**Kick-off: hull inspection crawler**

Port authorities and class surveyors want hulls inspected afloat without divers. We need a tethered vehicle that swims to a ship and crawls over it on two tracks. We expect to build 10 a year.

**Use**
- Hulls are steel, aluminium or glass fibre, painted, with vertical sides and flat bottoms. The coating must not be marked.
- Sea water, 0 to 30 °C, down to 100 m. It swims bow-on in a 1 knot current.
- On the hull: at least 15 m/min, and 300 N of pull for the umbilical.
- Distance along the hull is logged in steps of 1 mm or finer, even when the tracks slip.
- One steerable colour picture (ahead, down, across to both tracks) and one fixed picture, with lighting.
- Probes of up to 8 kg bolt on at the stern with four M8 on 160 x 30 mm.

**Limits**
- 1250 x 1250 x 750 mm, and 150 kg in air without probes.
- The deck crane has a 16 mm shackle. Allow for a lift at 2 g.
- A slack line may drag over the vehicle. The steerable camera and the transponder must survive 100 N sideways from it.

**Fits with**
- Our surface unit: 300 V DC, 6.2 kW continuous, cut back at 30 A.
- Our umbilical: 120 m long, 25 mm thick, M32 x 1.5 connector, with power, earth, RS485 and two coaxials.
- Our acoustic transponder: 70 mm diameter, 312 mm long, carried upright with its head clear.

One flooded thruster must not end the dive. Fuses are changed on deck.

**Cost:** €60,000 works cost per vehicle, and no more than €8,000 of tooling in total.

**Shop:** a general subsea workshop with welding, milling, assembly, a router, turning and a test tank. Regular suppliers cover casting, laser cutting, rubber, electronics, plastics moulding, forging, printing, extrusion, foam, sheet bending and surface treatment.

## Design

**Staying on the hull**

Holding on comes first. Magnets would be simple, but they do nothing on aluminium or glass fibre. Suction needs a skirt that seals over weld beads. Thrust works on every hull, and the vehicle needs thrusters to get there anyway, so thrust presses it on.

The umbilical asks for 300 N of pull. If polyurethane on wet paint grips at about 0.4, I need some 750 N of pressing force. Two large vertical thrusters on the centre line could give that, but they cannot roll the vehicle. Four smaller ones, 510 mm apart across and 444 mm along, give pitch and roll as well. Each has a 144 mm propeller in a duct, driven directly by a 3 N m motor at 2800 rpm, which is 3 × 293 = 880 W. I count on about 200 N from each once it blows through the float, so 800 N together. That is an estimate for the tank to confirm. The outlets face away from the hull, so running ahead presses the tracks down.

The float sits high and the weight low, which keeps the vehicle upright but resists tipping it onto a wall. With the centres of mass and buoyancy about 70 mm apart, the righting moment is 135 × 9.81 × 0.07 = 93 N m. In pitch, two thrusters ahead at 200 N and two astern at half that give (400 + 200) × 0.222 = 133 N m, so it turns over. On a vertical side the same 93 N m tries to peel one end off. The pressing force resists with 800 × 0.38 = 304 N m about the nearer wheel, so the tracks stay flat.

Two more thrusters of the same build push fore and aft, 880 mm apart, and steer. They sit above the tracks and under the float's edge, so they add no width.

**Tracks that pull in cold water**

The drive wheel has 25 teeth of 20 mm pitch, so one turn is 500 mm and 38 rpm gives 19 m/min. Half of 300 N on a 79.6 mm radius asks for 12 N m per track. The thruster motor's 3 N m would not do it directly. A 150 W motor with a 91:1 planetary gearbox gives 20 N m continuous and 40 N m peak. At 20 N m the wheel delivers 80 W, which leaves room for gearbox loss. The shaft runs in two 6004 bearings inboard and a plastic bush in the outer plate, so the wheel is held on both sides.

The belts are white polyurethane, 75 mm wide with ribbed backs, and no metal touches the paint. Their cords barely shrink in the cold, but the polypropylene side plates do: 20 K takes about 2.3 mm off 780 mm. A fixed tension screw would leave the belt slack. Instead, two springs of 46 N/mm, compressed by 10 mm, push each idler aft with 920 N. At 0 °C they still give 2 × 46 × 7.7 = 708 N. The rated pull of 251 N per track needs 2 × 251 = 502 N. Peak torque needs twice that, so the idler then yields by 1 to 3 mm. A stop, set 4 mm ahead of it at assembly, limits this.

Tracks slip, so they cannot measure distance. A sprung trailing wheel of 83 mm turns an encoder with 2000 counts a turn, or 0.13 mm a count.

**A frame that weighs nothing in the sea**

A welded stainless frame is stiff, but every 10 kg of it weighs 8.7 kg in the sea and asks for more than 8 litres of extra foam. Polypropylene floats. I rout the frame from 20 mm sheet: two keels half-lapped into two cross plates, with four wings out to the tracks. Barrel nuts hold the joints, because a thread in the edge of soft sheet wears when it is opened often. The router needs no tooling at ten a year.

The tooling limit also settles the ducts and propellers. Moulds for a duct and two hands of propeller would use it up, so they are sintered from PA12 powder and painted. My one rubber mould is for the fender's corner, drawn so that one shape fits all four. The sides are cut from extruded profile.

The float is rigid foam, 1065 x 1045 mm and 101 mm thick at the crown. Hollows underneath trim its volume and vent into the bores and slot, so they trap no air. Four lead weights of 2.77 kg balance the vehicle, and come off when a probe goes on.

The crane must not pull on foam. A bail of two 6 mm stainless cheeks passes through a slot in the float to a 10 mm beam across the keels. At 2 g each cheek takes about 1325 N. The beam sees 1325 × 82 = 109 N m at the cheeks' bolts, on (78 − 18) × 10² / 6 = 1000 mm³, so 109 MPa. The cheek's foot sees 1325 × 21 = 27.8 N m on (55 − 18) × 6² / 6 = 222 mm³, so 125 MPa. As 316 yields at 205 MPa, the margin is 1.6. Cheeks of 5 mm on an 8 mm beam would hold too, but at 185 and 173 MPa. For a load over a deck crew I want a margin of at least 1.5, and the lead is lighter to make up for the thicker steel.

**Dry rooms and 300 volts**

One housing for everything would save a link cable, but each fuse change would open all the electronics on a wet deck. I split it. A milled junction box at the stern takes the umbilical and feeds seven fused outlets, and its lid comes out aft with the vehicle assembled. A tube of 200 mm holds the converters, track drivers and control board, and is opened only on the bench. At 100 m its 6 mm mouth carries 1 × 100 / 6 = 17 MPa. The box lid, 12 mm over a 116 mm span, carries about 0.57 × 116² / 12² = 53 MPa.

The housings are hard-anodised 6061 or 316 steel. One earth network ties box, pod and thrusters to zinc anodes. The shafts of thrusters and tracks each have two PTFE lip seals on a ceramic sleeve.

Besides the umbilical's, connectors come in six kinds that do not interchange. The umbilical's pull bypasses its plug: a braided grip and a wire bridle take it to two eyes on the stern plate, with slack cable between grip and plug. Motors, belts, bearings, seals, connectors, cameras and converters are bought.

**Building and mending it**

Sealed units are built and leak-tested first. Then the keels drop into the cross plates, followed by wings, lamps, pod, box, bail, camera deck, thrusters and tracks. The float goes on last with eight screws. A vertical thruster can only come out once the float is off, which I accept for a smooth top.

**Check against the brief**

- Size: met, 1105 x 1085 x 646 mm, or 654 mm high with the odometer wheel hanging.
- Mass: met, 135 kg by calculation; to be weighed.
- Speed: met, 19 m/min.
- Pull: the drives give 500 N, but grip and pressing force are to be tested. 0.4 × 800 = 320 N is barely enough; any less, and it needs larger thrusters.
- 1 knot: about 70 N of body drag against some 450 N from two thrusters; the umbilical, broadside, adds about half of 490 N. To be tested. There is no sideways thruster.
- 100 m: the stresses are low; foam and housings are to be pressure-tested.
- 0 to 30 °C: belt tension met for rated pull. Heat in the housings at 30 °C must still be calculated.
- Distance: met, 0.13 mm.
- Pictures and light: met in deeper water with a pan-and-tilt camera, a fixed one and two 150 W lamps. At about 20° upward the dome's bezel already hides the upper half of the picture. The lamps rely on water for cooling and must not be lit on deck. The control board therefore holds both dimmers off whenever the depth sensor, zeroed on deck before each dive, reads less than a depth to be set in the test tank with the bow up, as the lamps then stand above the sensor. Just under the waterline only the fixed camera's LEDs then give light, a miss until lamps that can run in air replace the 150 W ones.
- Probes: open, with holes for the four M8 in the rear cross plate. The stern plate stands 134 mm behind it, so a longer bracket has to lead out downward. It isn't drawn: the buyer must agree to it, or the holes move to the stern. Removing the lead frees about 10 kg in water, but the trim must be set again.
- Lift: met, with 125 MPa at the worst place against a yield of 205.
- Slack line: met from the side, about 127 MPa in the transponder's hoops and 81 MPa in the camera's side blades. The dome is open from straight ahead and from below, where 100 N on the acrylic must be worked out or a guard added.
- Power: met. Crawling takes (4 × 3.7 + 3) × 300 V = 5.3 kW. All six thrusters and the pod at full load would take 7.6 kW, so the thrusters' control shares out no more than 17.6 A among the six. The whole draw then stays at (17.6 + 3) × 300 V = 6.2 kW, which costs some thrust in swimming but none in crawling.
- Surface unit, umbilical and transponder: they fit, but the float and its guard ring hide about 20 mm of the transponder's head, which must sit higher in its clamp.
- Hull coating: polyurethane belts, rubber fenders and odometer tyre; to be tested.
- Flooded thruster: separate fuses and signal blocking; to be tested, as is the driver's power stage at 300 V. With one side thruster out, the other pushes 440 mm off centre; how to steer then is still to be worked out.
- Fuses on deck: the lid gives access, but 940 µF behind it hold 42 J at 300 V, and only the inlet has a bleeder. The bus needs one too.
- Cost and tooling: not costed; quotes must be summed against €60,000 and €8,000 before release. Routed sheet, printed ducts and a single mould serve them.

My trade-offs: buoyancy has only about 8 N to spare. 1% more mass takes 13 N, so the lead must be trimmed after weighing. The tracks have no brake and hold by gear drag; against 300 N the drivers must hold them, or a brake be added. The 304 springs and the 6061 housings resist the sea less well than 316 and a marine alloy would, so they need rinsing and inspection.

design.py (build123d, millimetres) builds the pieces and their assembly, and ends with product, the parts list, where each made piece names the folder of its shop programs. Its other words: bodies: what moves as one, the first standing still; joins: how the copies of a body hold; joints: a tree, each at 0 in the pose drawn; stops: copies that meet at the end of a range; couples: gears, screws, belts and cables; rolls: how it runs on the floor; springs: their two ends; cables: drawn only; order: each copy with the way it comes from, and how far; show: about six seconds of the product at work; along: threaded on before the wire is fixed; yearly: how many are made in a year; spec: the ratings, loads, sizes and flows of such a product; drives: what moves each axis; tools: tool points with their payload; balances: it walks, flies, swims or balances. Part 1 of 5:

FILE: design.py
"""Roving Bat: a tethered vehicle that swims to a hull and crawls on it. x to port, y aft, z up."""

import math
from collections import defaultdict
from functools import cache
from typing import NamedTuple

from build123d import *


# ---------------------------------------------------------------- sizes

# Float
FLOAT_W, FLOAT_L, FLOAT_CORNER = 1045, 1065, 270
FLOAT_Z, FLOAT_H = 346, 101  # underside above the ground, and thickness at the crown
CROWN_R, SLOPE_Y, RIM_H, RIM_R = 3000, 360, 50, 8  # crown across; the end slopes run from SLOPE_Y down to RIM_H
BORE_D, BORE_R = 170, 10  # thruster bores and their rounded mouths
SLOT_L, SLOT_W = 250, 90
FLOAT_BOLT_X, FLOAT_BOLT_Y, FLOAT_BOLT_SEAT = 361, (-350, -115, 115, 350), 68.5
FLOAT_SLEEVE = (10, 1.5)  # tubes that the float's screws clamp: diameter, wall
BLOCK_INSERT, GUARD_INSERT = (16, 36, 8, 16), (12, 40, 5, 15)  # bonded into the foam: diameter, length, thread, its depth
AIR_HOLES, AIR_HOLE_D = [(120, 373), (120, -311), (350, 440)], 10  # through the float, on each side
# The vehicle displaces 133 litres and floats in sea water with about 8 N to spare; its centres of mass and buoyancy lie 70 apart
HOLLOWS = [((0, 235), 280, 350, 58, 30), ((435, 0), 100, 600, 42, 30)]  # pairs in the underside: centre, width, length, depth, radius
VENTS = [((0, 52), 30, 60, 58, 12), ((362, 222), 110, 30, 42, 12), ((362, -222), 110, 30, 42, 12)]  # let their air out into the slot and the bores
WEIGHT, WEIGHT_Y, WEIGHT_Z, WEIGHT_BOLT = (100, 66, 38), (50, 180, 372), 125, 25  # trim weights, which come off for a payload
CHIN_T, CHIN_H, CHIN_ARCH, CHIN_TIP, CHIN_ROOT = 75, 50, 15, 138, 222
FENDER_H, FENDER_DEPTH, FENDER_Z = 40, 20, 367
FENDER_GAP, FENDER_JOINT = 120, 200  # the corner pieces start beside the chin and meet the side pieces here
FLOAT_RAIL_W, FLOAT_RAIL_T, FLOAT_RAIL_SCREW, FLOAT_RAIL_RELIEF = 30, 6, 322, (22, 7)  # rails let into the underside

# Frame, of 20 mm polypropylene
PLATE, LAP_W = 20, 20.8  # a half lap takes the thickest sheet of ISO 15013; its inboard flank is the datum
KEEL_X, KEEL_Z = 122, 85  # inner face and lower edge
KEEL_BOW, KEEL_STEP, KEEL_AFT, KEEL_STERN, TAIL_Z = -475, -384, 354, 464, 200
KEEL_BREAST, KEEL_FOREFOOT = (-456, 185, 225), -352  # the bow falls back to the lamp (y, from z, to z), and from there to the lower edge
KEEL_PORTS = [(-318, 320, 28), (-338, 282, 30), (-338, 234, 30), (-85, 215, 24), (320, 315, 30)]  # cable holes: y, z, d
CROSS_Y, CROSS_TOP, LAP_Z = 300, 188, 122
CROSS_PORTS, WING_PORT, PORT_D = [(232, 132), (320, 128)], (295, 125), 60
CROSS_TIES, WING_TIE, KEEL_TIES = [(205, 176), (263, 176), (286, 179), (327, 179), (358, 168)], (295, 168), [(y, 315) for y in (-270, -160, 170)]  # holes for cable ties
WING_Y, WING_X, WING_JOINT_Z = 115, 350, (130, 300)
FOOT_Z, FOOT_JOINT_Z = 44, (62, 94)  # where cross plates and wings meet the tracks
DECK_Z, DECK_BOW, DECK_L, DECK_JOINT_Y = 276, -500, 108, (-445, -410)
DECK_SOCKET_X, DECK_SOCKET = 98, (11, 12)  # blind holes in the deck's front edge
STERN_Z, STERN_JOINT_Z, EYE_X, EYE_Z = (KEEL_Z, 141), (100, 126), 68, 113  # the junction box's lid comes out over it
PAYLOAD_X, PAYLOAD_Z = 80, (102, 132)  # a probe's bracket takes four M8 bolts through the rear cross plate
BARRELS = {8: (12, 22), 6: (10, 16)}  # barrel nuts by their thread: diameter, and how far they lie from a plate's edge
BOW_BLOCK_T, BLOCK_Z, BLOCK_SCREW = 65, (90, 290), (66, 118)
SIDE_BLOCK_T, SIDE_BLOCK_L, SIDE_SCREW_Z = 38, 140, (110, 170)
BLADE_ROOT, BLADE_ANGLE, BLADE_L, BLADE_W, BLADE_T, BLADE_BOLTS = (-364, 156), 22, 140, 32, 6, (0, 32)

# Lifting bail
BAIL_TOP, BAIL_W, BAIL_T, BAIL_KNEE = 646, 55, 6, 520
BAIL_GAP, BAIL_NECK, BAIL_LEAN = 64, 10, 30  # between the cheeks below and above, and their slant
BAIL_TOE, BAIL_FOOT_BOLTS, BAIL_BOLT_Z = 76, (56, 14), (462, 590)
BAIL_EYE = 22  # takes the pin of a 16 mm shackle
BEAM_W, BEAM_T, BEAM_LEG, BEAM_BOLT = 78, 10, 76, (20, 290)

# Tracks: T20 belts with ribs on the back and a guide inside
TRACK_X, TRACK_GAP = 404, 80  # inner face of the inner plate, and the room between the plates
BELT_PITCH, BELT_TEETH, BELT_W = 20, 100, 75
BELT_LAND, BELT_BACK, BELT_TOOTH, BELT_RIB = 1.425, 1.575, 5, 4  # inside and outside the pitch line
GUIDE_W, GUIDE_H, GUIDE_RIB, GUIDE_GROOVE = 12, 12, 6.5, 16  # above its rib the guide is notched, so that it bends; it enters the rail by 6.8
DRIVE_TEETH, IDLER_TEETH, WHEEL_W, IDLER_W = 25, 19, 74, 66  # the idler slides past the heads of the frame's bolts
DRIVE_Y, NOSE_R, TAIL_R = -400, 60, 42
TRACK_WINDOWS = [(81, 45), (5, 50), (-87, 57), (-185, 62)]  # y, d
TRACK_SLOTS = [(147, 42), (216, 55)]  # y, length
RAIL_Y, RAIL_L, RAIL_H, RAIL_SCREW_Y, RAIL_SCREW_Z = -13, 574, 38, (-255, -40, 240), 39
SPACER_D, SPACER_AT = 22, [(-255, 116), (262, 96)]
AXLE_D, AXLE_SLOT = 20, (312, 6)  # the slot's front end, and the axle's room aft; without its springs the idler goes forward until the guide passes each rim in turn (18.8)
# Two springs of 46 N/mm push each idler aft with 920 N, or 710 N when 20 K of cooling has shortened the plates by 2.3; the rated pull asks for 500 N
TENSION_WIRE, TENSION_D, TENSION_COILS, TENSION_FREE, TENSION_L = 3.5, 19.5, 7, 52, 42
AXLE_FLAT, TENSION_NUT, RECOIL = 4, (19.8, 8, 11.8), 4  # the springs' seats; their nuts: square, thickness, spigot, which stops the axle before a tooth can jump

# Track drives; z runs outboard from the inner plate's inner face
DRIVE_D, DRIVE_L, DRIVE_CAP_D, DRIVE_CAP_L = 58, 160, 66, 40
FLANGE_D, FLANGE_PCD, FLANGE_LAYERS = 76, 67, (12, 5, 6)  # nose, adapter, tube
DRIVE_SPIGOT_D, DRIVE_SPIGOT_L, DRIVE_BORE = 52, 45, 53
MOUNT_PCD, DRIVE_DOWEL = 65, (6, 28)  # four screws from the wheel's side hold the drive, and four dowels take its torque
OUTPUT_HEX, DRIVE_SLEEVE = (12, 18), (25, 18)  # the gearbox's output: across flats, length; the seals' running sleeve: outside, length
DRIVE_SHAFT_D, WHEEL_SEAT_D, WHEEL_SEAT = 20, 18, (47, 94)
SLEEVE_D, HUB_FLANGE_D, HUB_FLANGE_T, HUB_PCD = 30, 58, 5, 46  # the wheel's steel hub
END_BUSH = (WHEEL_SEAT_D, 20, 17, 26, 1)  # carries the shaft's end in the outer plate: bore, outside, length, flange, its thickness
END_JOURNAL = (17.8, 98)  # runs free in that bush, which closes as it is pressed in and in cold water: diameter, where it begins
DRIVE_BEARING_Z, DRIVE_KEY_Z = (-2, 16), 70
GEARBOX_D, GEARBOX_L, GEARBOX_PCD, GEARBOX_RATIO, TRACK_MOTOR_D, TRACK_MOTOR_L = 52, 62, 38, 91, 42, 55

# Thrusters; z runs from the duct's inlet toward its outlet
LIFT_X, LIFT_Y, LIFT_Z = 255, 222, 312  # vertical units
PUSH_X, PUSH_Y, PUSH_Z = 440, 178, 252  # horizontal units
CAN_D, CAN_Z, CAP_Z, CAP_END = 90, -33, -108, -150
LUG_R, LUG_D, PENETRATOR_Z = 50, 9, -131
DUCT_L, DUCT_LIP, DUCT_BORE, DUCT_PAD, PAD_Z, PAD_SCREW = 85, 93, 74, 88, 23, 12
PROP_D, PROP_PITCH, PROP_BLADES, HUB_D, HUB_Z = 144, 100, 3, 40, (24, 60)  # about 245 N for 2.9 N m at 2800 rpm
STRUT_D, STRUT_ANGLE, STRUT_Z, STRUT_L, STRUT_IN, STRUT_SHANK = 6, 30, -12, 68, 16, 6  # the plain shank stands in the nose, so that no thread is bent
COVER_D, COVER_T, COVER_SCREW_R = 46, 4, 25
STATOR_D, STATOR_BORE, STATOR_Z, END_TURNS, ROTOR_BORE = 80, 48, (-95, -57), 5.5, 20  # the end turns stay 2.5 from the can and 2.1 from the rotor
LINER_T = 1.5  # an insulating ring lies round the rear end turns, and is the stator's stop
FRONT_BEARING_Z, REAR_BEARING_Z, WAVE_H, WAVE_T, PIN_Z = -4, -114, 1.4, 0.4, 27
THRUSTER_SLEEVE, THRUSTER_SEAL_D = (15, 20), 26  # the seals' running sleeve: outside, length
DRIVER_D, DRIVER_Z, DRIVER_SCREW_R = 72, -125, 31.5
# A soft pad on each row of the bridge's transistors takes their 3 W to a shelf in the cap, which the sea cools
FET_X, GAP_PAD, SHELF_Z, CAP_FLOOR = (-25.5, -10.5), (10, 34, 4), -130, -138.5
LEAD_WINDOW, HALL_ANGLE, HALL_R, HALL_HOLE, HALL_NOTCH = (14, 34), 75, 28, 13, 9  # ways for the motor's leads through the can's web and past the board
BUTTON_R, BUTTON = 27.5, (12, 8)  # the zinc anode on the cap
CRADLE_T, CRADLE_ARM, CRADLE_SCREW_X, CRADLE_SCREW_Z = 3, 18, 63, (-56, -106)
CRADLE_LIP = 20  # the arms run on down the back as two lips, which carry the thrust's moment to the screws
SADDLE_SCREW, STRAP_T, STRAP_SCREW, STRAP_FOOT = (288, 276), 3, 58, 6  # the saddle shares two more bolts with a cradle
SADDLE_DOWEL, DOWEL_IN = (8, 20), 2.5  # stands in the saddle and in the can's wall, and takes a side thruster's thrust and torque

# Electronics pod and junction box
POD_D, POD_BORE, POD_L, POD_Y, POD_Z = 200, 184, 426, 125, 232
POD_SEAT, POD_SPIGOT, POD_FLANGE, POD_RECESS, POD_SCREW_Z, POD_PORT_R = 186, 32, 12, (150, 20), -7, 56
POD_MOUTH, POD_MOUTH_L = 188, 11  # wider than the O-rings, which pass the screw holes untouched
TOOTHED_WASHERS = {4: (4.3, 8, 0.5), 5: (5.3, 10, 0.6)}  # DIN 6798 A, pressed flat
POD_REBATE, POD_SPARE_PORT = 3, (16, 26)  # for levering a cap out; the payload's port and, opposite, the vent
POD_SADDLE_Y, POD_SADDLE_JOINT_Z, POD_CLAMP_X, POD_CLAMP_H = (-50, 250), (118, 168), 111, 58
TRAY_W, TRAY_L, TRAY_T, TRAY_DROP, TRAY_SCREW = 179, 300, 4, 19, (30, 22)
BRICK, BRICK_HOLES, SERVO, SERVO_HOLE, SERVO_X = (117, 61, 13), (107, 51), (115, 75, 24), 52, (85, 220)
BOARD_T, FUSE_BOARD_T, BOARD_LIFT, BOARD_EDGE = 1.6, 2, 5, 5
CONTROL_BOARD, CONTROL_X, FUSE_BOARD, FUSE_NOTCH = (160, 124), 150, (196, 108), (-28, 87, 44.5)  # the notch over the earth screws: from x, to x, floor
DRIVER_INLET, INLET_PITCH, PHASE_X, PHASE_Y, LEAD_DRILL = 30, 5.4, -18.3, (13, 1, -11), 1.75  # where leads are soldered into the driver board
HALL_PLUG, DRIVER_SIGNALS = (19, -23), (12.5, 29)  # its plugs
OUTLET_X, SIGNAL_X, OUTLET_Y, TELEMETRY_PLUG, BLEEDER_PLUG = 59, 69, (-33, -11, 11, 33), (26, -48), (-48, 3.8)  # plugs on the fuse board
FUSE_X, OUTLET_PITCH, HOLDER_HOLE = 36, 7.62, 2.7  # each fuse holder lies in line with its outlet's live pole, over a hole
PORT_PLUGS = {3: (-50, 50), **{port: (-56, 14 * k - 56) for k, port in enumerate((9, 6, 8, 5, 0, 4, 1))}}  # on the control board, by the cap's port
FEED_PLUGS, RAIL_PLUGS, TRACK_PLUGS, COMMAND_PLUGS = [(58, 50), (38, 50)], [(64, 22), (64, -6)], [(64, -22), (64, -38)], [(46, -22), (46, -38)]
LEAK_PLUG, LINK_PLUG, VIDEO_PLUG, BRAKE_PLUG = (-20, -44), (20, 48), (-71, 8), (58, -55.5)  # on the control board
MODULE, MODULE_EAR, MODULE_HOLES, MODULE_POLES = (38, 25, 12), 2, 30.2, (15, 12.6)  # SOT-227: size, its ears' thickness, pitch of its holes and of its terminals
DIODE_AT, BRAKE_AT = (-56, 32), (74, 0)  # the blocking diode inside the box's lid; the brake resistor on the pod's rear cap
BOX_W, BOX_H, BOX_DEPTH, BOX_WALL, BOX_FLOOR, LID_T = 2 * KEEL_X, 152, 68, 18, 14, 12  # the lid comes out under the chin
BOX_Y, BOX_Z, BOX_SCREW_Z, TETHER_UP = 356, 220, 183, 33
BOX_PORTS = [(2, 24), (2, 55), (36, 55), (36, 24)]  # on each end: height and depth; the last, to starboard only, is the pod's
BOX_VENT, ANODE_X, ANODE = (-70, -30), 60, (60, 16, 10)  # in the lid; two anodes under the box: diameter, height, web
UMBILICAL_D, CABLE_D = 25, 8
BRIDLE_LEG, BRIDLE_RISE, SHACKLE = 115, 46, (6, 12, 24)  # each wire leg, and its angle above level; its shackle: pin, inside width and length
CAP_EARTH, CAN_EARTH, FRONT_EARTH, REAR_EARTH, BOX_EARTH = (12, 19), (19, -3), (0, -30), (-70, -10), (-20, 51)  # earth screws
OUTLET_EARTHS, EARTH_SCREWS = [(22 + 10 * k, 49) for k in range(7)], {4: (8, 7), 5: (10, 9)}  # one for each outlet of the box; by their thread: length, depth of the tap
LUGS = {4: (8, 1.6, 14, 4.2, 2.6, 7), 5: (9.5, 1.7, 18.25, 5.5, 3.8, 8)}  # ring terminals by their screw: palm width and thickness, reach, tube, bore, barrel
UPRIGHT_LUG = (6.5, 12)  # an M4 one that is bent up: its barrel's distance from the screw, and its height

# Colour camera; z runs up from the tilt axis
CAMERA_Y, CAMERA_Z, CAMERA_D, DOME_R, DOME_WALL = -448, 114, 100, 47, 5
DOME_RIM, CAMERA_TUBE_TOP, CAMERA_TOP, CAMERA_SCREW_R, CAMERA_PLUG_ANGLE = 26, 121, 142, 38, 150
GEAR_MODULE, PINION_TEETH, GEAR_TEETH, PINION_FACE, PINION_HUB = 0.8, 18, 63, 3.5, 4
YOKE_X, YOKE_TOP, YOKE_T, YOKE_W, YOKE_SCREW = 21.5, 44, 2, 20, 12
CHASSIS_Z, CHASSIS_T, CHASSIS_D, PILLAR_R, PILLAR_L = 53, 3, 86, 36, 45
PAN_RANGE, TILT_RANGE, STOP_R, STOP_PIN = (-170, 170), (-25, 95), 20, (3, 6)  # pins meet just beyond each end; the encoders are zeroed there
TRUNNION_D, COLLAR_W, COLLAR_H, COLLAR_T, LENS_D = 6, 40.8, 28, 12, 22

# Monochrome camera, lamps, transponder, odometer
MONO_AT, MONO_D, MONO_L, MONO_CLAMP_Y, MONO_SCREW = (86, -486, 240), 44, 70, -465, 21  # a key reaches the clamp's screw ahead of the keel, and the lamp's behind the clamp
LAMP_Y, LAMP_Z, LAMP_D, LAMP_L, LAMP_DIP, LAMP_WINDOW = -432, 200, 44, 148, 35, (90, 30)
BEACON_X, BEACON_D, BEACON_Z, BEACON_OPENING, BEACON_CLAMP_Z, BEACON_JOINT = 250, 70, (152, 452), 120, 245, 25
CLAMP_EAR, CLAMP_SLIT = 17, 4  # from the middle of a ring clamp's slit
RING_D, RING_T, HOOP_R, HOOP_D, HOOP_H, HOOP_BEND = 170, 3, 73, 6, 85, 15
# The odometer's arm trails outside the port keel; its wheel follows the hull from 8 below the tracks up to the keels' lower edge
ODO_PIVOT, ODO_REACH, ODO_WHEEL_D, ODO_ARM_T, ODO_SWING = (-72, 100), 118, 83, 9.5, (-4, 38)
ODO_STOP, ODO_HORN, ODO_ANCHOR = 26, (45, 70), (40, 183)  # the stop above the pivot; the horn's radius and angle
PIVOT_SLEEVE, ENCODER_SHAFT_D, ENCODER_PILOT = (20, 24, 10), 10, 20  # the sleeves' foot, its length and their journal

# What follows from them
KEEL_OUT = KEEL_X + PLATE
BELT_X = TRACK_X + PLATE + TRACK_GAP / 2
DRIVE_R, IDLER_R = (teeth * BELT_PITCH / (2 * math.pi) for teeth in (DRIVE_TEETH, IDLER_TEETH))
DRIVE_Z, IDLER_Z = (r + BELT_BACK + BELT_RIB for r in (DRIVE_R, IDLER_R))
BELT_SLOPE = 0.05  # radians by which the upper run falls toward the stern; settled with the run's length below
for _ in range(6):
    BELT_RUN = (BELT_TEETH * BELT_PITCH - math.pi * (DRIVE_R + IDLER_R) - BELT_SLOPE * (DRIVE_R - IDLER_R)) / 2
    BELT_SLOPE = 2 * math.atan((DRIVE_R - IDLER_R) / BELT_RUN)
IDLER_Y = DRIVE_Y + BELT_RUN
RAIL_Z = BELT_RIB + BELT_BACK + BELT_LAND + BELT_TOOTH + 0.2
GEAR_CENTRES = GEAR_MODULE * (PINION_TEETH + GEAR_TEETH) / 2
CRADLE_REACH = LIFT_Y - WING_Y - PLATE / 2

PITCH = {1.6: 0.35, 2: 0.4, 2.5: 0.45, 3: 0.5, 4: 0.7, 5: 0.8, 6: 1, 8: 1.25, 10: 1.5}
CLEARANCE = {1.6: 1.8, 2: 2.4, 2.5: 2.9, 3: 3.4, 4: 4.5, 5: 5.5, 6: 6.6, 8: 9, 10: 11}
WASHER_T = 1.6  # ISO 7089, M6 and M8
LARGE_WASHER = (6.4, 18, WASHER_T)  # ISO 7093, M6
FINE = 1.5  # pitch of the housings' threads and of all connector ports
PORT_M, LARGE_PORT_M, TETHER_M = 12, 16, 32  # bulkhead connectors and penetrators
PLUG_SIZES = {PORT_M: (17, 15, 21), LARGE_PORT_M: (22, 21, 28)}  # connectors by their thread: across flats, body, locking sleeve
PLUG_L, PENETRATOR_L = 68, 34
X, Y, Z = Vector(1, 0, 0), Vector(0, 1, 0), Vector(0, 0, 1)
BOTTOM, TOP = (Align.CENTER, Align.CENTER, Align.MIN), (Align.CENTER, Align.CENTER, Align.MAX)

# ---------------------------------------------------------------- features that many pieces share


def at(origin, z=Z, x=None):
    return Location(Plane(origin, x_dir=x, z_dir=z))


def polar(r, degrees, z=0):
    return Vector(r * math.cos(math.radians(degrees)), r * math.sin(math.radians(degrees)), z)


def bevel(size):
    """As the third value of an Outline's corner: a chamfer there in place of a radius."""
    return -size


class Outline(BaseSketchObject):
    """A face through corners (x, y), (x, y, radius) or (x, y, bevel(size))."""

    def __init__(self, corners, mode=Mode.ADD):
        points, edges, ends = [Vector(c[0], c[1]) for c in corners], [], []
        for k, (corner, p) in enumerate(zip(corners, points)):
            size = corner[2] if len(corner) > 2 else 0
            back, on = (points[k - 1] - p).normalized(), (points[(k + 1) % len(points)] - p).normalized()
            half = math.radians(back.get_angle(on)) / 2
            cut = size / math.tan(half) if size > 0 else -size
            ends.append((p + back * cut, p + on * cut))
            if size > 0:
                edges.append(Edge.make_three_point_arc(ends[-1][0], p + (back + on).normalized() * (size / math.sin(half) - size), ends[-1][1]))
            elif size < 0:
                edges.append(Edge.make_line(*ends[-1]))
        edges += [Edge.make_line(a[1], b[0]) for a, b in zip(ends, ends[1:] + ends[:1]) if (a[1] - b[0]).length > 1e-6]
        face = Face(Wire.combine(edges)[0])
        super().__init__(face if face.normal_at().Z > 0 else -face, mode=mode)


def both_sides(half):
    """The corners of a symmetric outline from those of its right half."""
    return half + [(-c[0], *c[1:]) for c in reversed(half) if c[0]]


def groove(r, z0, z1, floor):
    """Corners of a groove in a turned face of radius r."""
    return [(r, z0), (floor, z0), (floor, z1), (r, z1)]


def ring_groove(bore, z, way, cord=2):
    """A spigot's groove for an O-ring at z that seals in that bore; way is the profile's direction along z."""
    return groove(spigot(bore), z - way * 0.7 * cord, z + way * 0.7 * cord, ring_bore(bore, cord) / 2)


def ring_bore(bore, cord=2):
    return bore - {2: 3, 3: 5}[cord]


def spigot(bore):
    """Radius of an f7 spigot for an H8 bore."""
    return (bore - 0.06) / 2


def seat(outside):
    """Radius of an M7 seat for a bearing."""
    return outside / 2 - 0.005


def sliding_seat(outside):
    """Radius of an H7 seat, for the standing ring of a bearing that is pressed on its shaft."""
    return outside / 2 + 0.01


def screwed_spigot(m, bore, z):
    """A closure's spigot below its shoulder at z: relief, thread, and a pilot with an O-ring."""
    return [(m / 2 - 1.2, z), (m / 2 - 1.2, z - 3), (m / 2, z - 3), (m / 2, z - 10, bevel(1)), (spigot(bore), z - 10), *ring_groove(bore, z - 16.5, -1), (spigot(bore), z - 20, bevel(0.8))]


def screwed_socket(m, bore, z):
    """The mouth at z that takes a screwed_spigot: thread, relief, and the lead into the sealing bore."""
    return [(m / 2, z), (m / 2, z - 10), (m / 2 + 0.2, z - 10), (m / 2 + 0.2, z - 13), (bore / 2, z - 13, bevel(0.8))]


def port_size(kind):
    """The thread of that kind of connector."""
    return LARGE_PORT_M if kind in ("Bulkhead", "Drive", "Link") else PORT_M


def thread(male, d, z0, z1, pitch=FINE):
    return {"male": male, "d": d, "pitch": pitch, "from": [0, 0, z0], "to": [0, 0, z1]}


class Drilled(NamedTuple):
    at: Vector
    along: Vector
    d: float
    depth: float
    through: bool = True
    pitch: float = 0  # of a tapped hole
    reamed: bool = False
    bore: tuple = (0, 0)  # a counterbore's diameter and depth
    coned: bool = False  # the counterbore ends in a drill's point

    @property
    def core(self):
        """Diameter and depth of the drilling: a blind thread has three pitches of room under it."""
        return round((self.d - self.pitch) * 20) / 20, self.depth + (0 if self.through else 3 * self.pitch)

    def seat(self, lift=0):
        """Where a screw's head bears, lift above the counterbore's floor."""
        return at(self.at + self.along * (self.bore[1] - lift), -self.along)


def hole(point, along, d, depth, through=True, **more):
    return Drilled(Vector(point), Vector(along).normalized(), d, depth, through, **more)


def clear(point, along, m, depth, **more):
    return hole(point, along, CLEARANCE[m], depth, **more)


def tapped(point, along, m, depth, through=False):
    return hole(point, along, m, depth, through, pitch=PITCH.get(m, FINE))


def earth_hole(point, along, m=4):
    return tapped(point, along, m, EARTH_SCREWS[m][1])


def module_holes(place):
    """For the two screws of a SOT-227 module that stands there."""
    return [tapped((place * Pos(s * MODULE_HOLES / 2, 0)).position, place.position - (place * Pos(Z)).position, 4, 7.2) for s in (-1, 1)]


def drill(holes):
    """Takes the holes out of the part that is being built."""
    tools = []
    for h in holes:
        (core, deep), (wide, sunk) = h.core, h.bore
        steps = [(wide / 2, -1), (wide / 2, sunk), (h.d / 2, sunk + 0.3 * (wide - h.d) * h.coned)] if wide else [(h.d / 2, -1)]
        steps += [(h.d / 2, h.depth), (0, h.depth)] if h.through else [(h.d / 2, h.depth), (core / 2, h.depth), (core / 2, deep), (0, deep + 0.3 * core)]
        wire = Wire.make_polygon([(r, 0, z) for r, z in dict.fromkeys([(0, -1), *steps])])
        tools.append(Solid.revolve(Face(wire), 360, Axis.Z).moved(at(h.at, h.along)))
    add(tools, mode=Mode.SUBTRACT)


def threads(holes):
    return [{"male": False, "d": h.d, "pitch": h.pitch, "from": list(h.at + h.along * h.bore[1]), "to": list(h.at + h.along * h.depth)} for h in holes if h.pitch]


def through_plate(points, m, t=PLATE, tap=False):
    return [tapped((*p, t), -Z, m, t, True) if tap else clear((*p, t), -Z, m, t) for p in points]


def barrel_holes(joints, m=8):
    """For each joint (a point on a plate's edge, the way in): the screw's hole and the barrel nut's."""
    d, inside = BARRELS[m]
    return [h for (u, v), way in joints for h in (hole(Vector(u, v, PLATE) + way * inside, -Z, d + 0.2, PLATE), clear((u, v, PLATE / 2), way, m, inside + 12, through=False))]


def lap(u, v, way):
    """Cuts the slot of a half lap, open toward way, with the reliefs that the router needs at its floor."""
    u += math.copysign((LAP_W - PLATE) / 2, u)
    with Locations((u, v + way * 50)):
        Rectangle(LAP_W, 100, mode=Mode.SUBTRACT)
    with Locations(*[(u + side * LAP_W / 2, v + way * 5.5) for side in (-1, 1)]):
        Circle(5.5, mode=Mode.SUBTRACT)


def insert_hole(point, along, insert):
    """With 0.1 all round for the epoxy."""
    return hole(point, along, insert[0] + 0.2, insert[1] + 1, False)


def insert_profile(d, length, *_):
    """Three grooves key it into the epoxy."""
    return [(0, -length), (d / 2, -length, bevel(1)), *[c for k in (3, 2, 1) for c in groove(d / 2, -k * length / 4 - 1.5, -k * length / 4 + 1.5, d / 2 - 1)], (d / 2, 0, bevel(0.3)), (0, 0)]


class Sheet:
    """A blank folded about parallel lines. From start (x, z), its underside runs through legs and (angle, inner radius) bends in turn."""

    def __init__(self, t, start, heading, *steps):
        self.t, self.legs, self.bends, self.length = t, [], [], 0
        here = Location((start[0], 0, start[1]), (0, -heading, 0))
        for step in steps:
            if isinstance(step, tuple):
                angle, r = step
                k = 0.38 if r <= t else 0.43 if r <= 3 * t else 0.5
                run, pivot = math.radians(abs(angle)) * (r + k * t), t + r if angle > 0 else -r
                self.bends.append({"x": self.length + run / 2, "angle": angle, "radius": r, "k": k, "here": here, "pivot": pivot})
                here = here * Pos(0, 0, pivot) * Rot(0, -angle, 0) * Pos(0, 0, -pivot)
            else:
                run = step
                self.legs.append((self.length, self.length + run, here * Pos(-self.length, 0, 0)))
                here = here * Pos(run, 0, 0)
            self.length += run

    def fold(self, flat):
        face = flat.faces()[0]
        strip = lambda x0, x1: face & Face.make_rect(x1 - x0, 2000, Plane(((x0 + x1) / 2, 0, 0)))
        solids = [Solid.extrude(f, (0, 0, self.t)).moved(place) for x0, x1, place in self.legs for f in strip(x0, x1).faces()]
        for b in self.bends:
            box = strip(b["x"] - 0.1, b["x"] + 0.1).faces()[0].bounding_box()
            section = Face(Wire.make_polygon([(0, box.min.Y, 0), (0, box.max.Y, 0), (0, box.max.Y, self.t), (0, box.min.Y, self.t)]))
            solids.append(Solid.revolve(section, abs(b["angle"]), Axis((0, 0, b["pivot"]), (0, -b["angle"], 0))).moved(b["here"]))
        return solids[0].fuse(*solids[1:], tol=1e-4).clean()


def gear_outline(teeth):
    """Involute teeth of 20 degrees with 0.08 of backlash, the first on +x."""
    pitch_r = GEAR_MODULE * teeth / 2
    base, root, tip = pitch_r * math.cos(math.radians(20)), pitch_r - 1.25 * GEAR_MODULE, pitch_r + GEAR_MODULE
    involute = lambda r: math.tan(a := math.acos(min(base / r, 1))) - a
    half = lambda r: math.degrees((math.pi * GEAR_MODULE / 2 - 0.08) / (2 * pitch_r) + involute(pitch_r) - involute(r))
    edges = []
    for a in (360 * k / teeth for k in range(teeth)):
        left, right = ([polar(r, a + side * half(r)) for r in (root, pitch_r, tip)] for side in (-1, 1))
        edges += [Edge.make_three_point_arc(*left), Edge.make_line(left[2], right[2]), Edge.make_three_point_arc(*right[::-1]), Edge.make_line(right[0], polar(root, a + 360 / teeth - half(root)))]
    return Face(Wire(edges))


def turned(profile):
    """Revolves a profile of (radius, z) corners into the part that is being built."""
    with BuildSketch(Plane.XZ) as section:
        Outline(profile)
    revolve(section.sketch, Axis.Z)


def hexagon(flats, z0, z1, mode=Mode.ADD):
    with BuildSketch(Plane.XY.offset(z0)) as face:
        RegularPolygon(flats / 2, 6, major_radius=False)
    extrude(face.sketch, z1 - z0, mode=mode)


# ---------------------------------------------------------------- float; z = 0 on its underside

RING_TILT = math.degrees(math.asin(BEACON_X / CROWN_R))
RING_PLACE = Pos(0, 0, FLOAT_H - CROWN_R) * Rot(0, RING_TILT, 0) * Pos(0, 0, CROWN_R)  # lies on the crown
RING_SCREWS = [polar(HOOP_R, a + b) for a in (90, 270) for b in (-16, 16)]
FENDER_UP = FENDER_Z - FLOAT_Z
CORNER_MIDDLE = Vector(FLOAT_W / 2 - FLOAT_CORNER, FLOAT_L / 2 - FLOAT_CORNER) + polar(FLOAT_CORNER, 45)
CORNER_SCREWS = [(Vector(FENDER_GAP + 50, FLOAT_L / 2), Y), (CORNER_MIDDLE, polar(1, 45)), (Vector(FLOAT_W / 2, FENDER_JOINT + 45), X)]  # on the rim, and the way out
SIDE_SCREWS = (-150, 150)
FLOAT_BOLTS = [hole((s * FLOAT_BOLT_X, y, FLOAT_H), -Z, FLOAT_SLEEVE[0] + 0.2, FLOAT_H, bore=(26, FLOAT_H - FLOAT_BOLT_SEAT)) for s in (-1, 1) for y in FLOAT_BOLT_Y]
FLOAT_PILOTS = [
    *[hole((sx * p.X, sy * p.Y, FENDER_UP), (-sx * out.X, -sy * out.Y, 0), 4.5, 34, False) for p, out in CORNER_SCREWS for sx in (-1, 1) for sy in (-1, 1)],
    *[hole((s * FLOAT_W / 2, y, FENDER_UP), -X * s, 4.5, 34, False) for s in (-1, 1) for y in SIDE_SCREWS],
    *[insert_hole((RING_PLACE * Pos(p)).position, -X * math.sin(math.radians(RING_TILT)) - Z * math.cos(math.radians(RING_TILT)), GUARD_INSERT) for p in RING_SCREWS],
    *[hole((s * x, y, 0), Z, AIR_HOLE_D, FLOAT_H) for s in (-1, 1) for x, y in AIR_HOLES],
]
BLOCK_INSERT_HOLE, GUARD_INSERT_HOLE = (tapped((0, 0, 0), -Z, m, depth) for *_, m, depth in (BLOCK_INSERT, GUARD_INSERT))


def float_rail_flat(room=0):
    with BuildSketch() as flat:
        with Locations((FLOAT_BOLT_X, 0)):
            SlotCenterToCenter(2 * FLOAT_BOLT_Y[-1], FLOAT_RAIL_W + 2 * room, rotation=90)
        with Locations(*[((FLOAT_BOLT_X + FLOAT_RAIL_SCREW) / 2, s * WING_Y) for s in (-1, 1)]):  # ears that reach the wings
            SlotCenterToCenter(FLOAT_BOLT_X - FLOAT_RAIL_SCREW - 4, FLOAT_RAIL_W + 2 * room)
        fillet([v for v in flat.vertices() if abs(v.X - FLOAT_BOLT_X + FLOAT_RAIL_W / 2 + room) < 0.01 and abs(v.Y) < 2 * WING_Y], 5 - room)
    return flat.sketch


@cache
def make_float():
    with BuildPart() as body:
        with BuildSketch():
            RectangleRounded(FLOAT_W, FLOAT_L, FLOAT_CORNER)
        extrude(amount=FLOAT_H + 5)
        with BuildSketch(Plane.XZ):
            with Locations((0, FLOAT_H - CROWN_R)):
                Circle(CROWN_R)
        extrude(amount=FLOAT_L, both=True, mode=Mode.INTERSECT)
        fall = (FLOAT_H - RIM_H) / (FLOAT_L / 2 - SLOPE_Y)
        with BuildSketch(Plane.YZ):
            Outline(both_sides([(SLOPE_Y + FLOAT_H / fall, 0), (0, FLOAT_H + fall * SLOPE_Y)]))
        extrude(amount=FLOAT_W, both=True, mode=Mode.INTERSECT)
        top = [f for f in body.faces() if f.normal_at().Z > 0.5]
        fillet([e for f in top for e in f.edges() if sum(e in g.edges() for g in top) == 1], RIM_R)
        with BuildSketch():
            with GridLocations(2 * LIFT_X, 2 * LIFT_Y, 2, 2):
                Circle(BORE_D / 2)
            SlotOverall(SLOT_L, SLOT_W)
        extrude(amount=FLOAT_H + 5, mode=Mode.SUBTRACT)
        crown = body.faces().filter_by(GeomType.CYLINDER).sort_by(SortBy.AREA)[-1]
        fillet([e for w in crown.inner_wires() for e in w.edges()], BORE_R)
        with Locations((BEACON_X, 0)):
            Cylinder(BEACON_OPENING / 2, FLOAT_H, align=BOTTOM, mode=Mode.SUBTRACT)
        for (x, y), width, length, depth, radius in HOLLOWS + VENTS:
            with BuildSketch():
                with Locations((x, y), (-x, -y)):
                    RectangleRounded(width, length, radius)
            extrude(amount=depth, mode=Mode.SUBTRACT)
        for turn in (0, 180):
            extrude(float_rail_flat(1).rotate(Axis.Z, turn), FLOAT_RAIL_T, mode=Mode.SUBTRACT)
        with GridLocations(2 * FLOAT_RAIL_SCREW, 2 * WING_Y, 2, 2):  # over the heads of the rails' screws
            Cylinder(FLOAT_RAIL_RELIEF[0] / 2, FLOAT_RAIL_T + FLOAT_RAIL_RELIEF[1], align=BOTTOM, mode=Mode.SUBTRACT)
        drill(FLOAT_BOLTS + FLOAT_PILOTS)
    return body.part


@cache
def make_chin():
    with BuildPart() as chin:
        with BuildSketch() as face:
            with BuildLine():
                Polyline((0, 0), (CHIN_ROOT, 0), (CHIN_ROOT, -3))
                RadiusArc((CHIN_ROOT, -3), (CHIN_TIP, -CHIN_H), -110)
                TangentArc((0, CHIN_ARCH - CHIN_H), (CHIN_TIP, -CHIN_H), tangent=(1, 0))
                mirror(about=Plane.YZ)
            make_face()
            fillet(face.vertices().group_by(Axis.Y)[0], 10)
        extrude(amount=CHIN_T)
    return chin.part


FLOAT_RAIL_HOLES = through_plate([(FLOAT_BOLT_X, y) for y in FLOAT_BOLT_Y], 6, FLOAT_RAIL_T, tap=True) + through_plate([(FLOAT_RAIL_SCREW, s * WING_Y) for s in (-1, 1)], 8, FLOAT_RAIL_T)


@cache
def make_float_rail():
    with BuildPart() as rail:
        extrude(float_rail_flat(), FLOAT_RAIL_T)
        drill(FLOAT_RAIL_HOLES)
    return rail.part


FLOAT_SLEEVE_L = FLOAT_BOLT_SEAT - FLOAT_RAIL_T


def make_float_sleeve():
    return make_sleeve(FLOAT_SLEEVE[0] - 2 * FLOAT_SLEEVE[1], FLOAT_SLEEVE[0], FLOAT_SLEEVE_L)


@cache
def make_block_insert():
    with BuildPart() as insert:
        turned(insert_profile(*BLOCK_INSERT))
        drill([BLOCK_INSERT_HOLE])
    return insert.part


@cache
def make_guard_insert():
    with BuildPart() as insert:
        turned(insert_profile(*GUARD_INSERT))
        drill([GUARD_INSERT_HOLE])
    return insert.part


FENDER_SECTION = [(0, -FENDER_H / 2), (3, -FENDER_H / 2), (FENDER_DEPTH + 6.3, 0, 12), (3, FENDER_H / 2), (0, FENDER_H / 2)]
CORNER_FENDER_HOLES = [hole(p + out * FENDER_DEPTH, -out, 7, FENDER_DEPTH, bore=(12.5, 11), coned=True) for p, out in CORNER_SCREWS]
SIDE_FENDER_HOLES = [hole((FENDER_DEPTH, y, 0), -X, 7, FENDER_DEPTH, bore=(12.5, 11), coned=True) for y in SIDE_SCREWS]


@cache
def corner_fender_blank():
    with BuildPart() as fender:
        with BuildLine() as rim:
            FilletPolyline((FLOAT_W / 2, FENDER_JOINT), (FLOAT_W / 2, FLOAT_L / 2), (FENDER_GAP, FLOAT_L / 2), radius=FLOAT_CORNER)
        with BuildSketch(Plane((FLOAT_W / 2, FENDER_JOINT, 0), x_dir=X, z_dir=-Y)):
            Outline(FENDER_SECTION)
        sweep(path=rim.wire())
        with BuildSketch(Plane((FENDER_GAP, FLOAT_L / 2, 0))):  # the end beside the chin is bevelled
            Outline([(0, 5), (FENDER_DEPTH, FENDER_DEPTH + 5), (0, FENDER_DEPTH + 5)])
        extrude(amount=FENDER_H, both=True, mode=Mode.SUBTRACT)
    return fender.part


@cache
def make_corner_fender():
    with BuildPart() as fender:
        add(corner_fender_blank())
        drill(CORNER_FENDER_HOLES)
    return fender.part


@cache
def make_side_fender():
    with BuildPart() as fender:
        with BuildSketch(Plane.XZ):
            Outline(FENDER_SECTION)
        extrude(amount=FENDER_JOINT, both=True)
        drill(SIDE_FENDER_HOLES)
    return fender.part


def guard_ring_flat():
    with BuildSketch() as flat:
        Circle(RING_D / 2)
        Circle(BEACON_OPENING / 2 + 1, mode=Mode.SUBTRACT)
        with PolarLocations(HOOP_R, 4, 45):
            Circle(HOOP_D / 2 + 0.1, mode=Mode.SUBTRACT)
        with Locations(*RING_SCREWS):
            Circle(CLEARANCE[5] / 2, mode=Mode.SUBTRACT)
    return flat.sketch


@cache
def make_guard_ring():
    with BuildPart() as ring:
        extrude(guard_ring_flat(), RING_T)
    return ring.part


def hoop(height):
    with BuildPart() as wire:
        with BuildLine(Plane.XZ) as path:
            FilletPolyline((-HOOP_R, 0), (-HOOP_R, height), (HOOP_R, height), (HOOP_R, 0), radius=HOOP_BEND)
        with BuildSketch(Plane((-HOOP_R, 0, 0))):
            Circle(HOOP_D / 2)
        sweep(path=path.wire())
    return wire.part


@cache
def make_low_hoop():
    return hoop(HOOP_H)


@cache
def make_high_hoop():
    return hoop(HOOP_H + HOOP_D)


# ---------------------------------------------------------------- frame; plates are drawn flat, in the vehicle's own coordinates

BLADE_WAY = polar(1, 180 + BLADE_ANGLE)
KEEL_DECK_JOINTS = [((y, DECK_Z), -Y) for y in DECK_JOINT_Y]
KEEL_LAP_JOINTS = [((s * CROSS_Y, LAP_Z), Y) for s in (-1, 1)]
KEEL_BEAM_HOLES = through_plate([(s * BEAM_BOLT[0], BEAM_BOLT[1]) for s in (-1, 1)], 8)
KEEL_BOX_HOLES = through_plate([(BOX_Y + depth, BOX_SCREW_Z) for depth in (22, 50)], 6)
KEEL_BLADE_HOLES = through_plate([tuple(Vector(BLADE_ROOT) + BLADE_WAY * d)[:2] for d in BLADE_BOLTS], 6)
ODO_STOP_AT = (ODO_PIVOT[0], ODO_PIVOT[1] + ODO_STOP)
KEEL_HOLES = [
    *barrel_holes(KEEL_DECK_JOINTS + KEEL_LAP_JOINTS), *KEEL_BEAM_HOLES, *KEEL_BOX_HOLES, *KEEL_BLADE_HOLES,
    *through_plate([(s * WING_Y, z) for s in (-1, 1) for z in WING_JOINT_Z], 8),
    *through_plate([(y, z) for y in POD_SADDLE_Y for z in POD_SADDLE_JOINT_Z], 8),
    *through_plate([(KEEL_STERN - PLATE / 2, z) for z in STERN_JOINT_Z], 8),
    *through_plate([(LAMP_Y, LAMP_Z), *[(s * BEACON_JOINT, BEACON_CLAMP_Z + PLATE / 2) for s in (-1, 1)]], 8),
    *through_plate([(y + s * WEIGHT_BOLT, WEIGHT_Z) for y in WEIGHT_Y for s in (-1, 1)], 8),
    *through_plate([ODO_PIVOT, ODO_STOP_AT, *KEEL_TIES], 6), *through_plate([ODO_ANCHOR], 4, tap=True),
]


@cache
def make_keel():
    with BuildPart() as keel:
        with BuildSketch():
            Outline([(KEEL_BOW, DECK_Z), (KEEL_BREAST[0], KEEL_BREAST[2], 60), (*KEEL_BREAST[:2], 25), (KEEL_FOREFOOT, KEEL_Z, 30), (KEEL_STERN, KEEL_Z, 15), (KEEL_STERN, TAIL_Z, 10),
                     (KEEL_AFT, TAIL_Z, 10), (KEEL_AFT, FLOAT_Z), (KEEL_STEP, FLOAT_Z), (KEEL_STEP, DECK_Z, 6)])
            for side in (-1, 1):
                lap(side * CROSS_Y, LAP_Z, -1)
            for y, z, d in KEEL_PORTS:
                with Locations((y, z)):
                    Circle(d / 2, mode=Mode.SUBTRACT)
            with Locations((68, 316), (-70, 316)):  # windows beside the bail
                RectangleRounded(52, 30, 10, mode=Mode.SUBTRACT)
        extrude(amount=PLATE)
        drill(KEEL_HOLES)
    return keel.part


FOOT_JOINTS = [((TRACK_X, z), -X) for z in FOOT_JOINT_Z]
CROSS_JOINTS = FOOT_JOINTS + [((-TRACK_X, z), X) for z in FOOT_JOINT_Z]
CROSS_HOLES = [
    *barrel_holes(CROSS_JOINTS), *through_plate([(s * x, z) for s in (-1, 1) for x, z in CROSS_TIES], 6),
    *[clear((s * (KEEL_X + PLATE / 2), KEEL_Z, PLATE / 2), Y, 8, LAP_Z - KEEL_Z) for s in (-1, 1)],
]
BOW_BLOCK_SCREWS = through_plate([(s * BLOCK_SCREW[0], BLOCK_SCREW[1]) for s in (-1, 1)], 8)
SIDE_BLOCK_SCREWS = through_plate([(s * (KEEL_OUT + SIDE_BLOCK_T / 2), z) for s in (-1, 1) for z in SIDE_SCREW_Z], 8)
FRONT_CROSS_HOLES = CROSS_HOLES + BOW_BLOCK_SCREWS + SIDE_BLOCK_SCREWS
REAR_CROSS_HOLES = CROSS_HOLES + through_plate([(s * PAYLOAD_X, z) for s in (-1, 1) for z in PAYLOAD_Z], 8)


def cross_plate(end_top, holes):
    with BuildPart() as plate:
        with BuildSketch():
            Outline(both_sides([(KEEL_OUT + 40, KEEL_Z, 200), (TRACK_X, FOOT_Z), (TRACK_X, end_top), (WING_X + 5, CROSS_TOP, 20)]))
            with Locations((0, POD_Z)):
                Circle(POD_D / 2 + 10, mode=Mode.SUBTRACT)
            for side in (-1, 1):
                lap(side * (KEEL_X + PLATE / 2), LAP_Z, 1)
                with Locations(*[(side * x, z) for x, z in CROSS_PORTS]):
                    Circle(PORT_D / 2, mode=Mode.SUBTRACT)
        extrude(amount=PLATE)
        drill(holes)
    return plate.part


@cache
def make_front_cross_plate():
    return cross_plate(142, FRONT_CROSS_HOLES)


@cache
def make_rear_cross_plate():
    return cross_plate(112, REAR_CROSS_HOLES)


WING_KEEL_JOINTS = [((KEEL_OUT, z), X) for z in WING_JOINT_Z]
WING_RAIL_JOINTS = [((FLOAT_RAIL_SCREW, FLOAT_Z), -Y)]
CRADLE_BOLTS = {s: [(LIFT_X + s * CRADLE_SCREW_X, LIFT_Z + z) for z in CRADLE_SCREW_Z] for s in (-1, 1)}  # inboard and outboard
WING_HOLES = barrel_holes(WING_KEEL_JOINTS + FOOT_JOINTS + WING_RAIL_JOINTS) + through_plate([WING_TIE, SADDLE_SCREW, *CRADLE_BOLTS[-1], *CRADLE_BOLTS[1]], 6)


@cache
def make_wing():
    with BuildPart() as wing:
        with BuildSketch():
            Outline([(KEEL_OUT, KEEL_Z), (KEEL_OUT + 40, KEEL_Z, 200), (TRACK_X, FOOT_Z), (TRACK_X, 120), (WING_X, 200, 120), (WING_X, FLOAT_Z), (KEEL_OUT, FLOAT_Z)])
            with Locations(WING_PORT):
                Circle(PORT_D / 2, mode=Mode.SUBTRACT)
        extrude(amount=PLATE)
        drill(WING_HOLES)
    return wing.part


CAMERA_SCREWS = [polar(CAMERA_SCREW_R, a) for a in (90, 210, 330)]
DECK_CAMERA_HOLES = through_plate([(p.X, CAMERA_Y + p.Y) for p in CAMERA_SCREWS], 6)
DECK_MONO_HOLES = through_plate([(MONO_AT[0] + s * MONO_SCREW, MONO_CLAMP_Y) for s in (-1, 1)], 6)
DECK_HOLES = [
    *through_plate([(s * (KEEL_X + PLATE / 2), y) for s in (-1, 1) for y in DECK_JOINT_Y], 8), *DECK_CAMERA_HOLES, *DECK_MONO_HOLES,
    *[hole((s * DECK_SOCKET_X, DECK_BOW, PLATE / 2), Y, *DECK_SOCKET, False) for s in (-1, 1)],
]


@cache
def make_deck():
    with BuildPart() as deck:
        with BuildSketch():
            with Locations((0, DECK_BOW + DECK_L / 2)):
                RectangleRounded(2 * KEEL_OUT, DECK_L, 3)
        extrude(amount=PLATE)
        drill(DECK_HOLES)
    return deck.part


def between_keels(heights):
    return [((s * KEEL_X, z), -X * s) for s in (1, -1) for z in heights]


STERN_EYE_HOLES = through_plate([(s * EYE_X, EYE_Z) for s in (-1, 1)], 8)
STERN_HOLES = barrel_holes(between_keels(STERN_JOINT_Z)) + STERN_EYE_HOLES


@cache
def make_stern_plate():
    with BuildPart() as plate:
        with BuildSketch():
            Outline(both_sides([(KEEL_X, STERN_Z[0]), (KEEL_X, STERN_Z[1], 5)]))
        extrude(amount=PLATE)
        drill(STERN_HOLES)
    return plate.part


POD_SADDLE_HOLES = barrel_holes(between_keels(POD_SADDLE_JOINT_Z)) + [tapped((s * POD_CLAMP_X, POD_Z - 1, PLATE / 2), -Y, 6, 24) for s in (-1, 1)]
POD_CLAMP_HOLES = [clear((s * POD_CLAMP_X, POD_Z + POD_CLAMP_H, PLATE / 2), -Y, 6, POD_CLAMP_H) for s in (-1, 1)]


@cache
def make_pod_saddle():
    with BuildPart() as saddle:
        with BuildSketch():
            Outline(both_sides([(KEEL_X, KEEL_Z + 10), (KEEL_X, POD_Z - 1)]))
            with Locations((0, POD_Z)):
                Circle(POD_D / 2, mode=Mode.SUBTRACT)
        extrude(amount=PLATE)
        drill(POD_SADDLE_HOLES)
    return saddle.part

@cache
def make_pod_clamp():
    with BuildPart() as clamp:
        with BuildSketch() as face:
            with Locations((0, POD_Z)):
                Circle(POD_D / 2 + 12)
            Outline(both_sides([(KEEL_X - 1, POD_Z - 5), (KEEL_X - 1, POD_Z + POD_CLAMP_H)]))
            fillet([v for v in face.vertices() if v.Y > POD_Z + 1 and abs(v.X) < POD_CLAMP_X], 8)
            Outline(both_sides([(KEEL_X, 0), (KEEL_X, POD_Z + 1)]), Mode.SUBTRACT)
            with Locations((0, POD_Z)):
                Circle(POD_D / 2, mode=Mode.SUBTRACT)
        extrude(amount=PLATE)
        drill(POD_CLAMP_HOLES)
    return clamp.part


BOW_RECESS, BOW_RECESS_DEPTH = both_sides([(108, CROSS_TOP + 3, 25), (108, BLOCK_Z[1] - 14, 25)]), 25  # room for the cameras' plugs and cables
BOW_BLOCK_HOLES = [insert_hole((h.at.X, h.at.Y, BOW_BLOCK_T), -Z, BLOCK_INSERT) for h in BOW_BLOCK_SCREWS]


@cache
def make_bow_block():
    with BuildPart() as block:
        with BuildSketch():
            Outline(both_sides([(KEEL_X - 0.5, BLOCK_Z[0], 10), (KEEL_X - 0.5, BLOCK_Z[1], 10)]))
        extrude(amount=BOW_BLOCK_T)
        with BuildSketch(Plane.XY.offset(BOW_BLOCK_T)):
            Outline(BOW_RECESS)
        extrude(amount=-BOW_RECESS_DEPTH, mode=Mode.SUBTRACT)
        drill(BOW_BLOCK_HOLES)
    return block.part


SIDE_BLOCK_HOLES = [insert_hole((SIDE_BLOCK_L / 2, z, SIDE_BLOCK_T / 2), -X, BLOCK_INSERT) for z in SIDE_SCREW_Z]


@cache
def make_side_block():
    with BuildPart() as block:
        with BuildSketch():
            Outline(both_sides([(SIDE_BLOCK_L / 2, BLOCK_Z[0]), (SIDE_BLOCK_L / 2, BLOCK_Z[1], 20)]))
        extrude(amount=SIDE_BLOCK_T)
        drill(SIDE_BLOCK_HOLES)
    return block.part


def guard_blade_flat():
    with BuildSketch() as flat:
        with Locations((BLADE_L / 2, 0)):
            SlotCenterToCenter(BLADE_L, BLADE_W)
        with Locations(*[(d, 0) for d in BLADE_BOLTS]):
            Circle(CLEARANCE[6] / 2, mode=Mode.SUBTRACT)
    return flat.sketch


@cache
def make_guard_blade():
    with BuildPart() as blade:
        extrude(guard_blade_flat(), BLADE_T)
    return blade.part


# ---------------------------------------------------------------- lifting bail; z = 0 on the beam's top

BEAM_BEND = 15
BEAM = Sheet(BEAM_T, (KEEL_X, -BEAM_LEG), 90, BEAM_LEG - BEAM_T - BEAM_BEND, (90, BEAM_BEND), 2 * (KEEL_X - BEAM_T - BEAM_BEND), (90, BEAM_BEND), BEAM_LEG - BEAM_T - BEAM_BEND)
BEAM_HOLES = [tapped((s * KEEL_X, t * BEAM_BOLT[0], BEAM_BOLT[1] - FLOAT_Z), -X * s, 8, BEAM_T, True) for s in (-1, 1) for t in (-1, 1)]


def bail_beam_flat():
    with BuildSketch() as flat:
        with Locations((BEAM.length / 2, 0)):
            RectangleRounded(BEAM.length, BEAM_W, 8)
            with GridLocations(2 * BAIL_FOOT_BOLTS[0], 2 * BAIL_FOOT_BOLTS[1], 2, 2):
                Circle(CLEARANCE[8] / 2, mode=Mode.SUBTRACT)
    return flat.sketch


@cache
def make_bail_beam():
    with BuildPart() as beam:
        add(BEAM.fold(bail_beam_flat()))
        drill(BEAM_HOLES)
    return beam.part


CHEEK_BEND, CHEEK_LEAN = 8, math.radians(BAIL_LEAN)
CHEEK_JOG = 2 * CHEEK_BEND + BAIL_T  # the two bends of the shoulder together
CHEEK_SLANT = ((BAIL_GAP - BAIL_NECK) / 2 - CHEEK_JOG * (1 - math.cos(CHEEK_LEAN))) / math.sin(CHEEK_LEAN)
CHEEK_NECK = BAIL_TOP - BAIL_KNEE - CHEEK_JOG * math.sin(CHEEK_LEAN) - CHEEK_SLANT * math.cos(CHEEK_LEAN)
CHEEK = Sheet(BAIL_T, (-BAIL_TOE, 0), 0, BAIL_TOE - BAIL_GAP / 2 - BAIL_T - CHEEK_BEND, (90, CHEEK_BEND), BAIL_KNEE - FLOAT_Z - BAIL_T - CHEEK_BEND, (-BAIL_LEAN, CHEEK_BEND), CHEEK_SLANT, (BAIL_LEAN, CHEEK_BEND), CHEEK_NECK)
CHEEK_HOLES = [clear((-BAIL_FOOT_BOLTS[0], s * BAIL_FOOT_BOLTS[1], 0), Z, 8, BAIL_T) for s in (-1, 1)]


def bail_cheek_flat():
    with BuildSketch() as flat:
        Outline([(0, -BAIL_W / 2, 6), (CHEEK.length, -BAIL_W / 2, BAIL_W / 2 - 0.5), (CHEEK.length, BAIL_W / 2, BAIL_W / 2 - 0.5), (0, BAIL_W / 2, 6)])
        with Locations((CHEEK.legs[1][1] - BAIL_KNEE + BAIL_BOLT_Z[0], 0), (CHEEK.length - BAIL_TOP + BAIL_BOLT_Z[1], 0)):
            Circle(CLEARANCE[10] / 2, mode=Mode.SUBTRACT)
        with Locations((CHEEK.length - BAIL_W / 2 + 1.5, 0)):
            Circle(BAIL_EYE / 2, mode=Mode.SUBTRACT)
    return flat.sketch


@cache
def make_bail_cheek():
    with BuildPart() as cheek:
        add(CHEEK.fold(bail_cheek_flat()))
        drill(CHEEK_HOLES)
    return cheek.part


def bail_spacer_profile(length):
    return [(CLEARANCE[10] / 2, 0), (10, 0, bevel(0.5)), (10, length, bevel(0.5)), (CLEARANCE[10] / 2, length)]


@cache
def make_long_bail_spacer():
    with BuildPart() as spacer:
        turned(bail_spacer_profile(BAIL_GAP))
    return spacer.part


@cache
def make_short_bail_spacer():
    with BuildPart() as spacer:
        turned(bail_spacer_profile(BAIL_NECK))
    return spacer.part


def ring_clamp_holes(outside):
    """The screw across a ring clamp's slit: clear in the near ear, tapped in the far one."""
    return [clear((CLAMP_EAR, -outside - 7, PLATE / 2), -X, 6, CLAMP_EAR - CLAMP_SLIT), tapped((-CLAMP_EAR, -outside - 7, PLATE / 2), X, 6, CLAMP_EAR - CLAMP_SLIT, True)]


def ring_clamp(bore, outside, reach, holes):
    """A slit ring on a foot, whose edge lies at y = reach."""
    with BuildPart() as clamp:
        with BuildSketch() as face:
            Circle(outside)
            Outline(both_sides([(outside, 0), (outside, reach)]))
            Outline(both_sides([(CLAMP_EAR, -outside - 16, 3), (CLAMP_EAR, 0)]))
            fillet([v for v in face.vertices() if abs(abs(v.X) - CLAMP_EAR) < 0.01 and -outside < v.Y < 0], 6)
            Circle(bore / 2, mode=Mode.SUBTRACT)
            Outline(both_sides([(CLAMP_SLIT, -outside - 20), (CLAMP_SLIT, 0)]), Mode.SUBTRACT)
        extrude(amount=PLATE)
        drill(holes)
    return clamp.part


BEACON_CLAMP_JOINTS = [((s * BEACON_JOINT, BEACON_X - KEEL_OUT), -Y) for s in (-1, 1)]
BEACON_CLAMP_HOLES = ring_clamp_holes(BEACON_D / 2 + 11) + barrel_holes(BEACON_CLAMP_JOINTS)
MONO_CLAMP_HOLES = ring_clamp_holes(MONO_D / 2 + 8) + [tapped((s * MONO_SCREW, DECK_Z - MONO_AT[2], PLATE / 2), -Y, 6, 16.5) for s in (-1, 1)]


@cache
def make_transponder_clamp():
    return ring_clamp(BEACON_D, BEACON_D / 2 + 11, BEACON_X - KEEL_OUT, BEACON_CLAMP_HOLES)


@cache
def make_mono_clamp():
    return ring_clamp(MONO_D, MONO_D / 2 + 8, DECK_Z - MONO_AT[2], MONO_CLAMP_HOLES)


# ---------------------------------------------------------------- tracks

TAIL_END = IDLER_Y + TAIL_R - 1
TENSION_HOLE = clear((TAIL_END, IDLER_Z, PLATE / 2), -X, 6, TAIL_R - AXLE_D / 2 - 1)
TRACK_PLATE_SCREWS = through_plate([(y, RAIL_SCREW_Z) for y in RAIL_SCREW_Y] + SPACER_AT, 6)
OUTER_PLATE_HOLES = TRACK_PLATE_SCREWS + [TENSION_HOLE]
MOUNT_SCREWS, MOUNT_DOWELS = ([polar(MOUNT_PCD / 2, a + 90 * k) for k in range(4)] for a in (45, 0))
DRIVE_MOUNT_HOLES = through_plate([(DRIVE_Y + p.X, DRIVE_Z + p.Y) for p in MOUNT_SCREWS], 6)
INNER_PLATE_HOLES = [
    *OUTER_PLATE_HOLES,
    *through_plate([(s * y, z) for s in (-1, 1) for y in (WING_Y, CROSS_Y) for z in FOOT_JOINT_Z], 8),
    *DRIVE_MOUNT_HOLES, *[hole(Vector(DRIVE_Y, DRIVE_Z, PLATE) + p, -Z, DRIVE_DOWEL[0], PLATE) for p in MOUNT_DOWELS],
]


def track_line(y):
    """Height of the line through both wheels' axes."""
    return DRIVE_Z + (IDLER_Z - DRIVE_Z) * (y - DRIVE_Y) / BELT_RUN
